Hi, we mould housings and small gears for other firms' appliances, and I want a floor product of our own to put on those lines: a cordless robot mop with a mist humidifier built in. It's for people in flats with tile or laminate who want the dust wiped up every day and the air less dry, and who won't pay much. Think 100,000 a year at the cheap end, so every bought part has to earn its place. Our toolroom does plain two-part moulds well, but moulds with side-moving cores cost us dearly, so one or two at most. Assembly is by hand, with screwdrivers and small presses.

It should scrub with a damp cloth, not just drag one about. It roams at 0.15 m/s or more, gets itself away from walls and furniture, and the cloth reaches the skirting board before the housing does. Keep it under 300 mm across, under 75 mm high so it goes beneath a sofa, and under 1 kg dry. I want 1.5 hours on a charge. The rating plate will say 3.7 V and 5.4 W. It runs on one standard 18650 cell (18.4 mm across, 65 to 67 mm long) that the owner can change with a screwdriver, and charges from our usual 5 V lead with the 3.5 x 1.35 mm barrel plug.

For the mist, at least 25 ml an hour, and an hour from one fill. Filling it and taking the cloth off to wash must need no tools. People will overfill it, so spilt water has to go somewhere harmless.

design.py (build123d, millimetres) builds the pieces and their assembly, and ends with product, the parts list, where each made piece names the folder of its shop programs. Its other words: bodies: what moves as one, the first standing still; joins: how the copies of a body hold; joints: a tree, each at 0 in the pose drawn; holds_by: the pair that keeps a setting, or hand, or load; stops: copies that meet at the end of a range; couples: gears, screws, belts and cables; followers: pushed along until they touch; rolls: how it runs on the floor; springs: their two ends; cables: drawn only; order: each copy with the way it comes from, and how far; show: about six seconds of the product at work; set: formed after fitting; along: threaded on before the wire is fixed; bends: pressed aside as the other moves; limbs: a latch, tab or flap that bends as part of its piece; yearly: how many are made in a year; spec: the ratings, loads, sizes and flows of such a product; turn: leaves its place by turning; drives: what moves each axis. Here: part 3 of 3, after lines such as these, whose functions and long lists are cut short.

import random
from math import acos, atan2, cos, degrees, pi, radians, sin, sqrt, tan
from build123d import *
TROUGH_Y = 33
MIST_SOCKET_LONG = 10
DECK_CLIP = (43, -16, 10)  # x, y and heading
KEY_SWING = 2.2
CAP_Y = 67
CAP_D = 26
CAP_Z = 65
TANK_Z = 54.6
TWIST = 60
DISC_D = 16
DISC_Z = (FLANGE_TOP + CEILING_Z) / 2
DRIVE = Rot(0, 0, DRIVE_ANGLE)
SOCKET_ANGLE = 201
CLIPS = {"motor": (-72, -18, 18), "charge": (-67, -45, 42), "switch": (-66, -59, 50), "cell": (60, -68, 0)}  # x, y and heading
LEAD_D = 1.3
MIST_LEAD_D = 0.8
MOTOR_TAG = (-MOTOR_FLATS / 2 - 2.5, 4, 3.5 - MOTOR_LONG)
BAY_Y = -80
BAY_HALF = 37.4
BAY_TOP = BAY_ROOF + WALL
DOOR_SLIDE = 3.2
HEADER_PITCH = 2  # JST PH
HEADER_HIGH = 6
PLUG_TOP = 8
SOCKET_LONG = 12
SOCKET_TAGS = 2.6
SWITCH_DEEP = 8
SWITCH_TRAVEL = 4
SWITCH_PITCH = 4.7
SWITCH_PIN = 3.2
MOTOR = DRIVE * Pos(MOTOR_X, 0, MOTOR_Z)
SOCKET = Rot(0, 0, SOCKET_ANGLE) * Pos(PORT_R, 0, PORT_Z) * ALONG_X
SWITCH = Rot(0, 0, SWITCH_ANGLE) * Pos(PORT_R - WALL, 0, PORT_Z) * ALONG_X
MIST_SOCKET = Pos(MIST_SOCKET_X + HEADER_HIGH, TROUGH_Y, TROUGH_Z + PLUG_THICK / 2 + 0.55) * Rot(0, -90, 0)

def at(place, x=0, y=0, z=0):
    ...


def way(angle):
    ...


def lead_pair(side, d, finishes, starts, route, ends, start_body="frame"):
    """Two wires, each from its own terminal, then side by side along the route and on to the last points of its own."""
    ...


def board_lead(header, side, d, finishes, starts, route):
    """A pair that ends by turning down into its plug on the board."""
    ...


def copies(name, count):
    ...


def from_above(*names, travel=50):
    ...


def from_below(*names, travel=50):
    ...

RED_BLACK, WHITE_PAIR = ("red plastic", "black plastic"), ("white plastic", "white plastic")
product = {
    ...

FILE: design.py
    # Rails
    #   BAT   3.0 to 4.2 V, 1.5 A: 18650 cell, by the cell lead to BT1, behind the fuse F1, the polarity guard Q7 with Q8 and the protection U2 with Q1 and Q2
    #   VSW   BAT behind the power switch (switch lead, J3), which cuts motor and mist alike
    #   +5V   0.4 A: step-up converter U4 from VSW, for the mist driver
    #   VBUS  5 V, 0.5 A: charge socket, by the charge lead to J2, the over-voltage switch Q5 and the charger U1, whose thermistor lies on the cell
    # Loads and inputs
    #   motor      0.65 A, 1.4 A stalled: Q3 with its flyback diode and the resettable fuse F2, motor lead, J1; U3 stops it after 2 s above 0.27 A a volt of the cell at the shunt R21
    #   mist disc  1.5 W at 108 kHz: Q4 and the tapped step-up coil L2, J4, mist lead, mist socket, the disc's own lead
    #   button     SW1 on the board, read by the controller U3: mop, mop with mist, mist, stop; its firmware is left out
    "cables": [
        *board_lead("motor", -1, LEAD_D, RED_BLACK, [[at(MOTOR, MOTOR_TAG[0], -MOTOR_TAG[1], MOTOR_TAG[2]), at(DRIVE, 81.5, -2, 22), at(DRIVE, 77, 9, 22)], [at(MOTOR, *MOTOR_TAG), at(DRIVE, 82.5, 6, 22), at(DRIVE, 78, 14, 22)]],
                   [(-77, 4, 22), (*CLIPS["motor"][:2], 23), (-63, -38, 30), (-49, -52, 49)]),
        *board_lead("charge", -1, LEAD_D, RED_BLACK, [[at(SOCKET, 0, y, -SOCKET_LONG - 4.5), at(SOCKET, 0, y, -SOCKET_LONG - 10)] for y in (0, SOCKET_TAGS)],
                   [(-76, -35, 31), (*CLIPS["charge"][:2], 23), (-54, -59, 34), (-46, -64, 50)]),
        *board_lead("switch", -1, LEAD_D, ("red plastic", "red plastic"), [[at(SWITCH, 0, y, -SWITCH_DEEP - SWITCH_PIN + 0.5), at(SWITCH, 0, y, -SWITCH_DEEP - 9)] for y in (-SWITCH_PITCH, 0)],
                   [(-72.5, -53, 30), (*CLIPS["switch"][:2], 23), (-56, -67.5, 33), (-48, -73, 51)]),
        *board_lead("cell", 1, LEAD_D, RED_BLACK, [[(BAY_HALF - 2, BAY_Y, BAY_TOP + 1), (BAY_HALF + 5, BAY_Y - 1, BAY_TOP + 1.1)],
                                               [(2 - BAY_HALF, BAY_Y, BAY_TOP + 1), (-20, BAY_Y + 3, BAY_TOP + 1.2), (20, BAY_Y + 4, BAY_TOP + 1.3), (BAY_HALF, BAY_Y + 4, BAY_TOP + 1.3), (BAY_HALF + 6, BAY_Y + 3, BAY_TOP + 1.6)]],
                   [(50, -80, 37), (58, -77, 27), (*CLIPS["cell"][:2], 23), (58, -59, 29), (51, -59, 42), (49, -69, 53)]),
        # the disc's lead unplugs under the cover, so that cap and tank go to the tap, and a scaled-up cap is changed without tools
        *lead_pair(1, MIST_LEAD_D, WHITE_PAIR, [[(x, CAP_Y - DISC_D / 2 + 0.3, DISC_Z + 0.1), (x, CAP_Y - CAP_D / 2 - 3, DISC_Z)] for x in (-0.5, 0.5)],
                   [(-3, 45, 61.6), (-9, 40.5, 61.7), (-19, 33, 60.8), (-23, 22, 60.6), (-16, 15, 60.6), (-9, 22, 60.6), (-5, 30.5, 60.8), (1, TROUGH_Y, 61), (6, TROUGH_Y, 60)],
                   [[(at(MIST_SOCKET, 0, y, PLUG_TOP), (1, 0, 0))] for y in (-HEADER_PITCH / 2, HEADER_PITCH / 2)], "cap"),
        # its loop lets the shell stand 60 mm above the chassis while it is plugged in
        *board_lead("mist", 1, MIST_LEAD_D, WHITE_PAIR, [[at(MIST_SOCKET, 0, y, HEADER_HIGH - MIST_SOCKET_LONG), (25.3, TROUGH_Y + y, 57.3), (28, TROUGH_Y + y - 0.5, 54)] for y in (-HEADER_PITCH / 2, HEADER_PITCH / 2)],
                    [(33, 30, 53.2), (38, 20, 54.5), (40.5, 0, 55.6), (*DECK_CLIP[:2], 55.6), (50, -25, 54.5), (72, -26, 50), (81, -39, 49), (70, -51, 51), (52, -54, 54)]),
    ],
    "order": [
        {"group": "axle", "steps": [
            {"put": ["Axle-1"]}, {"put": ["Crown gear-1"], "from": [-1, 0, 0], "travel": 50},
            {"put": ["Axle bush-1"], "from": [1, 0, 0], "travel": 20}, {"put": ["Axle bush-2"], "from": [-1, 0, 0], "travel": 20},
            {"put": ["Wheel-1"], "from": [1, 0, 0], "travel": 15}, {"put": ["Wheel-2"], "from": [-1, 0, 0], "travel": 15},
            {"put": ["Tyre-1"], "from": [1, 0, 0], "travel": 15}, {"put": ["Tyre-2"], "from": [-1, 0, 0], "travel": 15}]},
        {"group": "centre shaft", "steps": [{"put": ["Centre shaft-1"]}, from_below("Axle pinion-1", travel=12)]},
        {"group": "turret", "steps": [{"put": ["Turret-1"]}, from_above("Bush-3", travel=15), from_below("Bush-4", travel=25), from_above("Turret pawl-1", travel=15), from_above("Pawl screw-1", travel=20)]},
        {"group": "motor", "steps": [{"put": ["Motor-1", "Motor shaft-1"]}, from_above("Motor pinion-1", travel=10)]},
        {"group": "ring shaft", "steps": [{"put": ["Ring shaft-1"]}, from_above("Second gear-1", travel=12)]},
        {"group": "board", "steps": [{"put": ["Main board-1"]}, from_above("Tactile switch-1", "Tactile plunger-1", travel=10), from_above(*copies("Lead socket", 5), travel=10), from_below("Thermistor-1", travel=10)]},
        {"group": "shell", "steps": [{"put": ["Upper shell-1"]}, from_above("Button surround-1", travel=10), from_above("Top panel-1", travel=20), from_above("Mist socket-1", travel=10),
                                     from_below("Button-1"), from_below(*copies("Button screw", 2))]},
        {"group": "pad", "steps": [{"put": ["Pad pile-1"]}, from_above("Pad backing-1", travel=10), from_above("Pad fringe-1", travel=15)]},
        {"group": "cap", "steps": [{"put": ["Wick holder-1"]}, {"group": "disc", "steps": [{"put": ["Disc gasket-1"]}, from_above("Mist disc-1", travel=6)]}, from_above("@disc", travel=10), from_above("Lead grip-1", travel=10),
                                   from_above("Mist cap-1", travel=10), from_below("Wick-1"), from_below("Wick spring-1", travel=10), from_below("Wick plug-1", travel=10)]},
        {"group": "tank", "steps": [{"put": ["Tank cup-1"]}, from_above("Tank top-1", travel=10), from_above("Cap seal-1", travel=10),
                                    {**from_above("@cap"), "turn": {"at": [0, CAP_Y, TANK_Z], "axis": [0, 0, 1], "angle": TWIST}}]},
        {"group": "gear case", "steps": [{"put": ["Gear case-1"]}, from_above(*copies("Gear pin", 2), travel=15)]},
        {"group": "minus contact", "steps": [{"put": ["Cell contact-1"]}, {"put": ["Cell spring-1"], "from": [1, 0, 0], "travel": 10}]},
        {"put": ["Chassis-1"]}, from_below("Bush-1", travel=15), from_above("Bush-2", travel=15),
        # the turret's thrust face and the tower's bore get silicone grease first; the chamfers at both ends of the collar keep a store of it
        from_below("@turret"), from_above("Turret collar-1", travel=25),
        from_above("@motor"), from_above("@gear case", travel=25), from_above(*copies("Case screw", 4), travel=20),
        # case and turret are still open, so that an anvil backs each shaft's far end while its last gear is pressed on
        from_above("@ring shaft"), from_below("Ring pinion-1", travel=20), from_below("@centre shaft"), from_above("Centre gear-1", travel=15),
        from_above("Idler gear-1", travel=15), from_above("Stepped gear-1", travel=15), from_above("Gear cover-1", travel=15), from_above(*copies("Cover screw", 4), travel=20),
        from_above(*copies("Ballast bar", 2), travel=25), from_above("Ballast clamp-1", travel=15), from_above(*copies("Clamp screw", 2), travel=20),
        from_below("@axle", travel=30), from_below("Turret cover-1", travel=20), from_below(*copies("Turret screw", 2), travel=22),
        from_below("@minus contact"), from_below("Cell contact-2"),
        from_above("Charge socket-1", travel=25), {"put": ["Socket nut-1"], "from": way(SOCKET_ANGLE + 180), "travel": 18},
        from_above("Power switch-1", "Power lever-1", travel=25),
        from_above("@board", travel=25), from_above(*copies("Board screw", 2), travel=25), from_above("Lead plug-1", "Lead plug-2", "Lead plug-3", "Lead plug-5", travel=15),
        # one hand holds the shell over the chassis, and the other plugs its lead in
        from_above("Lead plug-4", travel=15), from_above("@shell"), from_below(*copies("Shell screw", 4), travel=60),
        from_below("Cell-1"), {"put": ["Cell door-1"], "path": [[DOOR_SLIDE, 0, 0], [0, 0, -25]]}, from_below("Door screw-1", travel=25),
        from_below("Pad ring-1", travel=35), from_below(*copies("Guide roller", 4), travel=20), from_below(*copies("Roller screw", 4), travel=20),
        from_below(*copies("Hook strip", 5), travel=12), from_below("@pad", travel=40),
        from_above("@tank"), {"put": ["Lead plug-6"], "path": [[-5, 0, 0], [0, 0, 15]]}, from_above("Tank cover-1", travel=25),
    ],
    "show": [
        {"move": {"button": KEY_SWING}, "seconds": 0.4}, {"move": {"button": 0}, "light": True, "seconds": 0.3},
        {"move": {"wheels": 1440}, "seconds": 2, "steady": True},
        {"move": {"turret": 360}, "seconds": 1},
        {"move": {"wheels": 2880}, "seconds": 2, "steady": True},
        {"move": {"power lever": SWITCH_TRAVEL}, "light": False, "seconds": 0.3},
    ],
    "spec": {"size": [265, 265, CAP_Z], "grams": 860, "volts": 3.7, "watts": 5.4, "run_hours": 1.5},
}
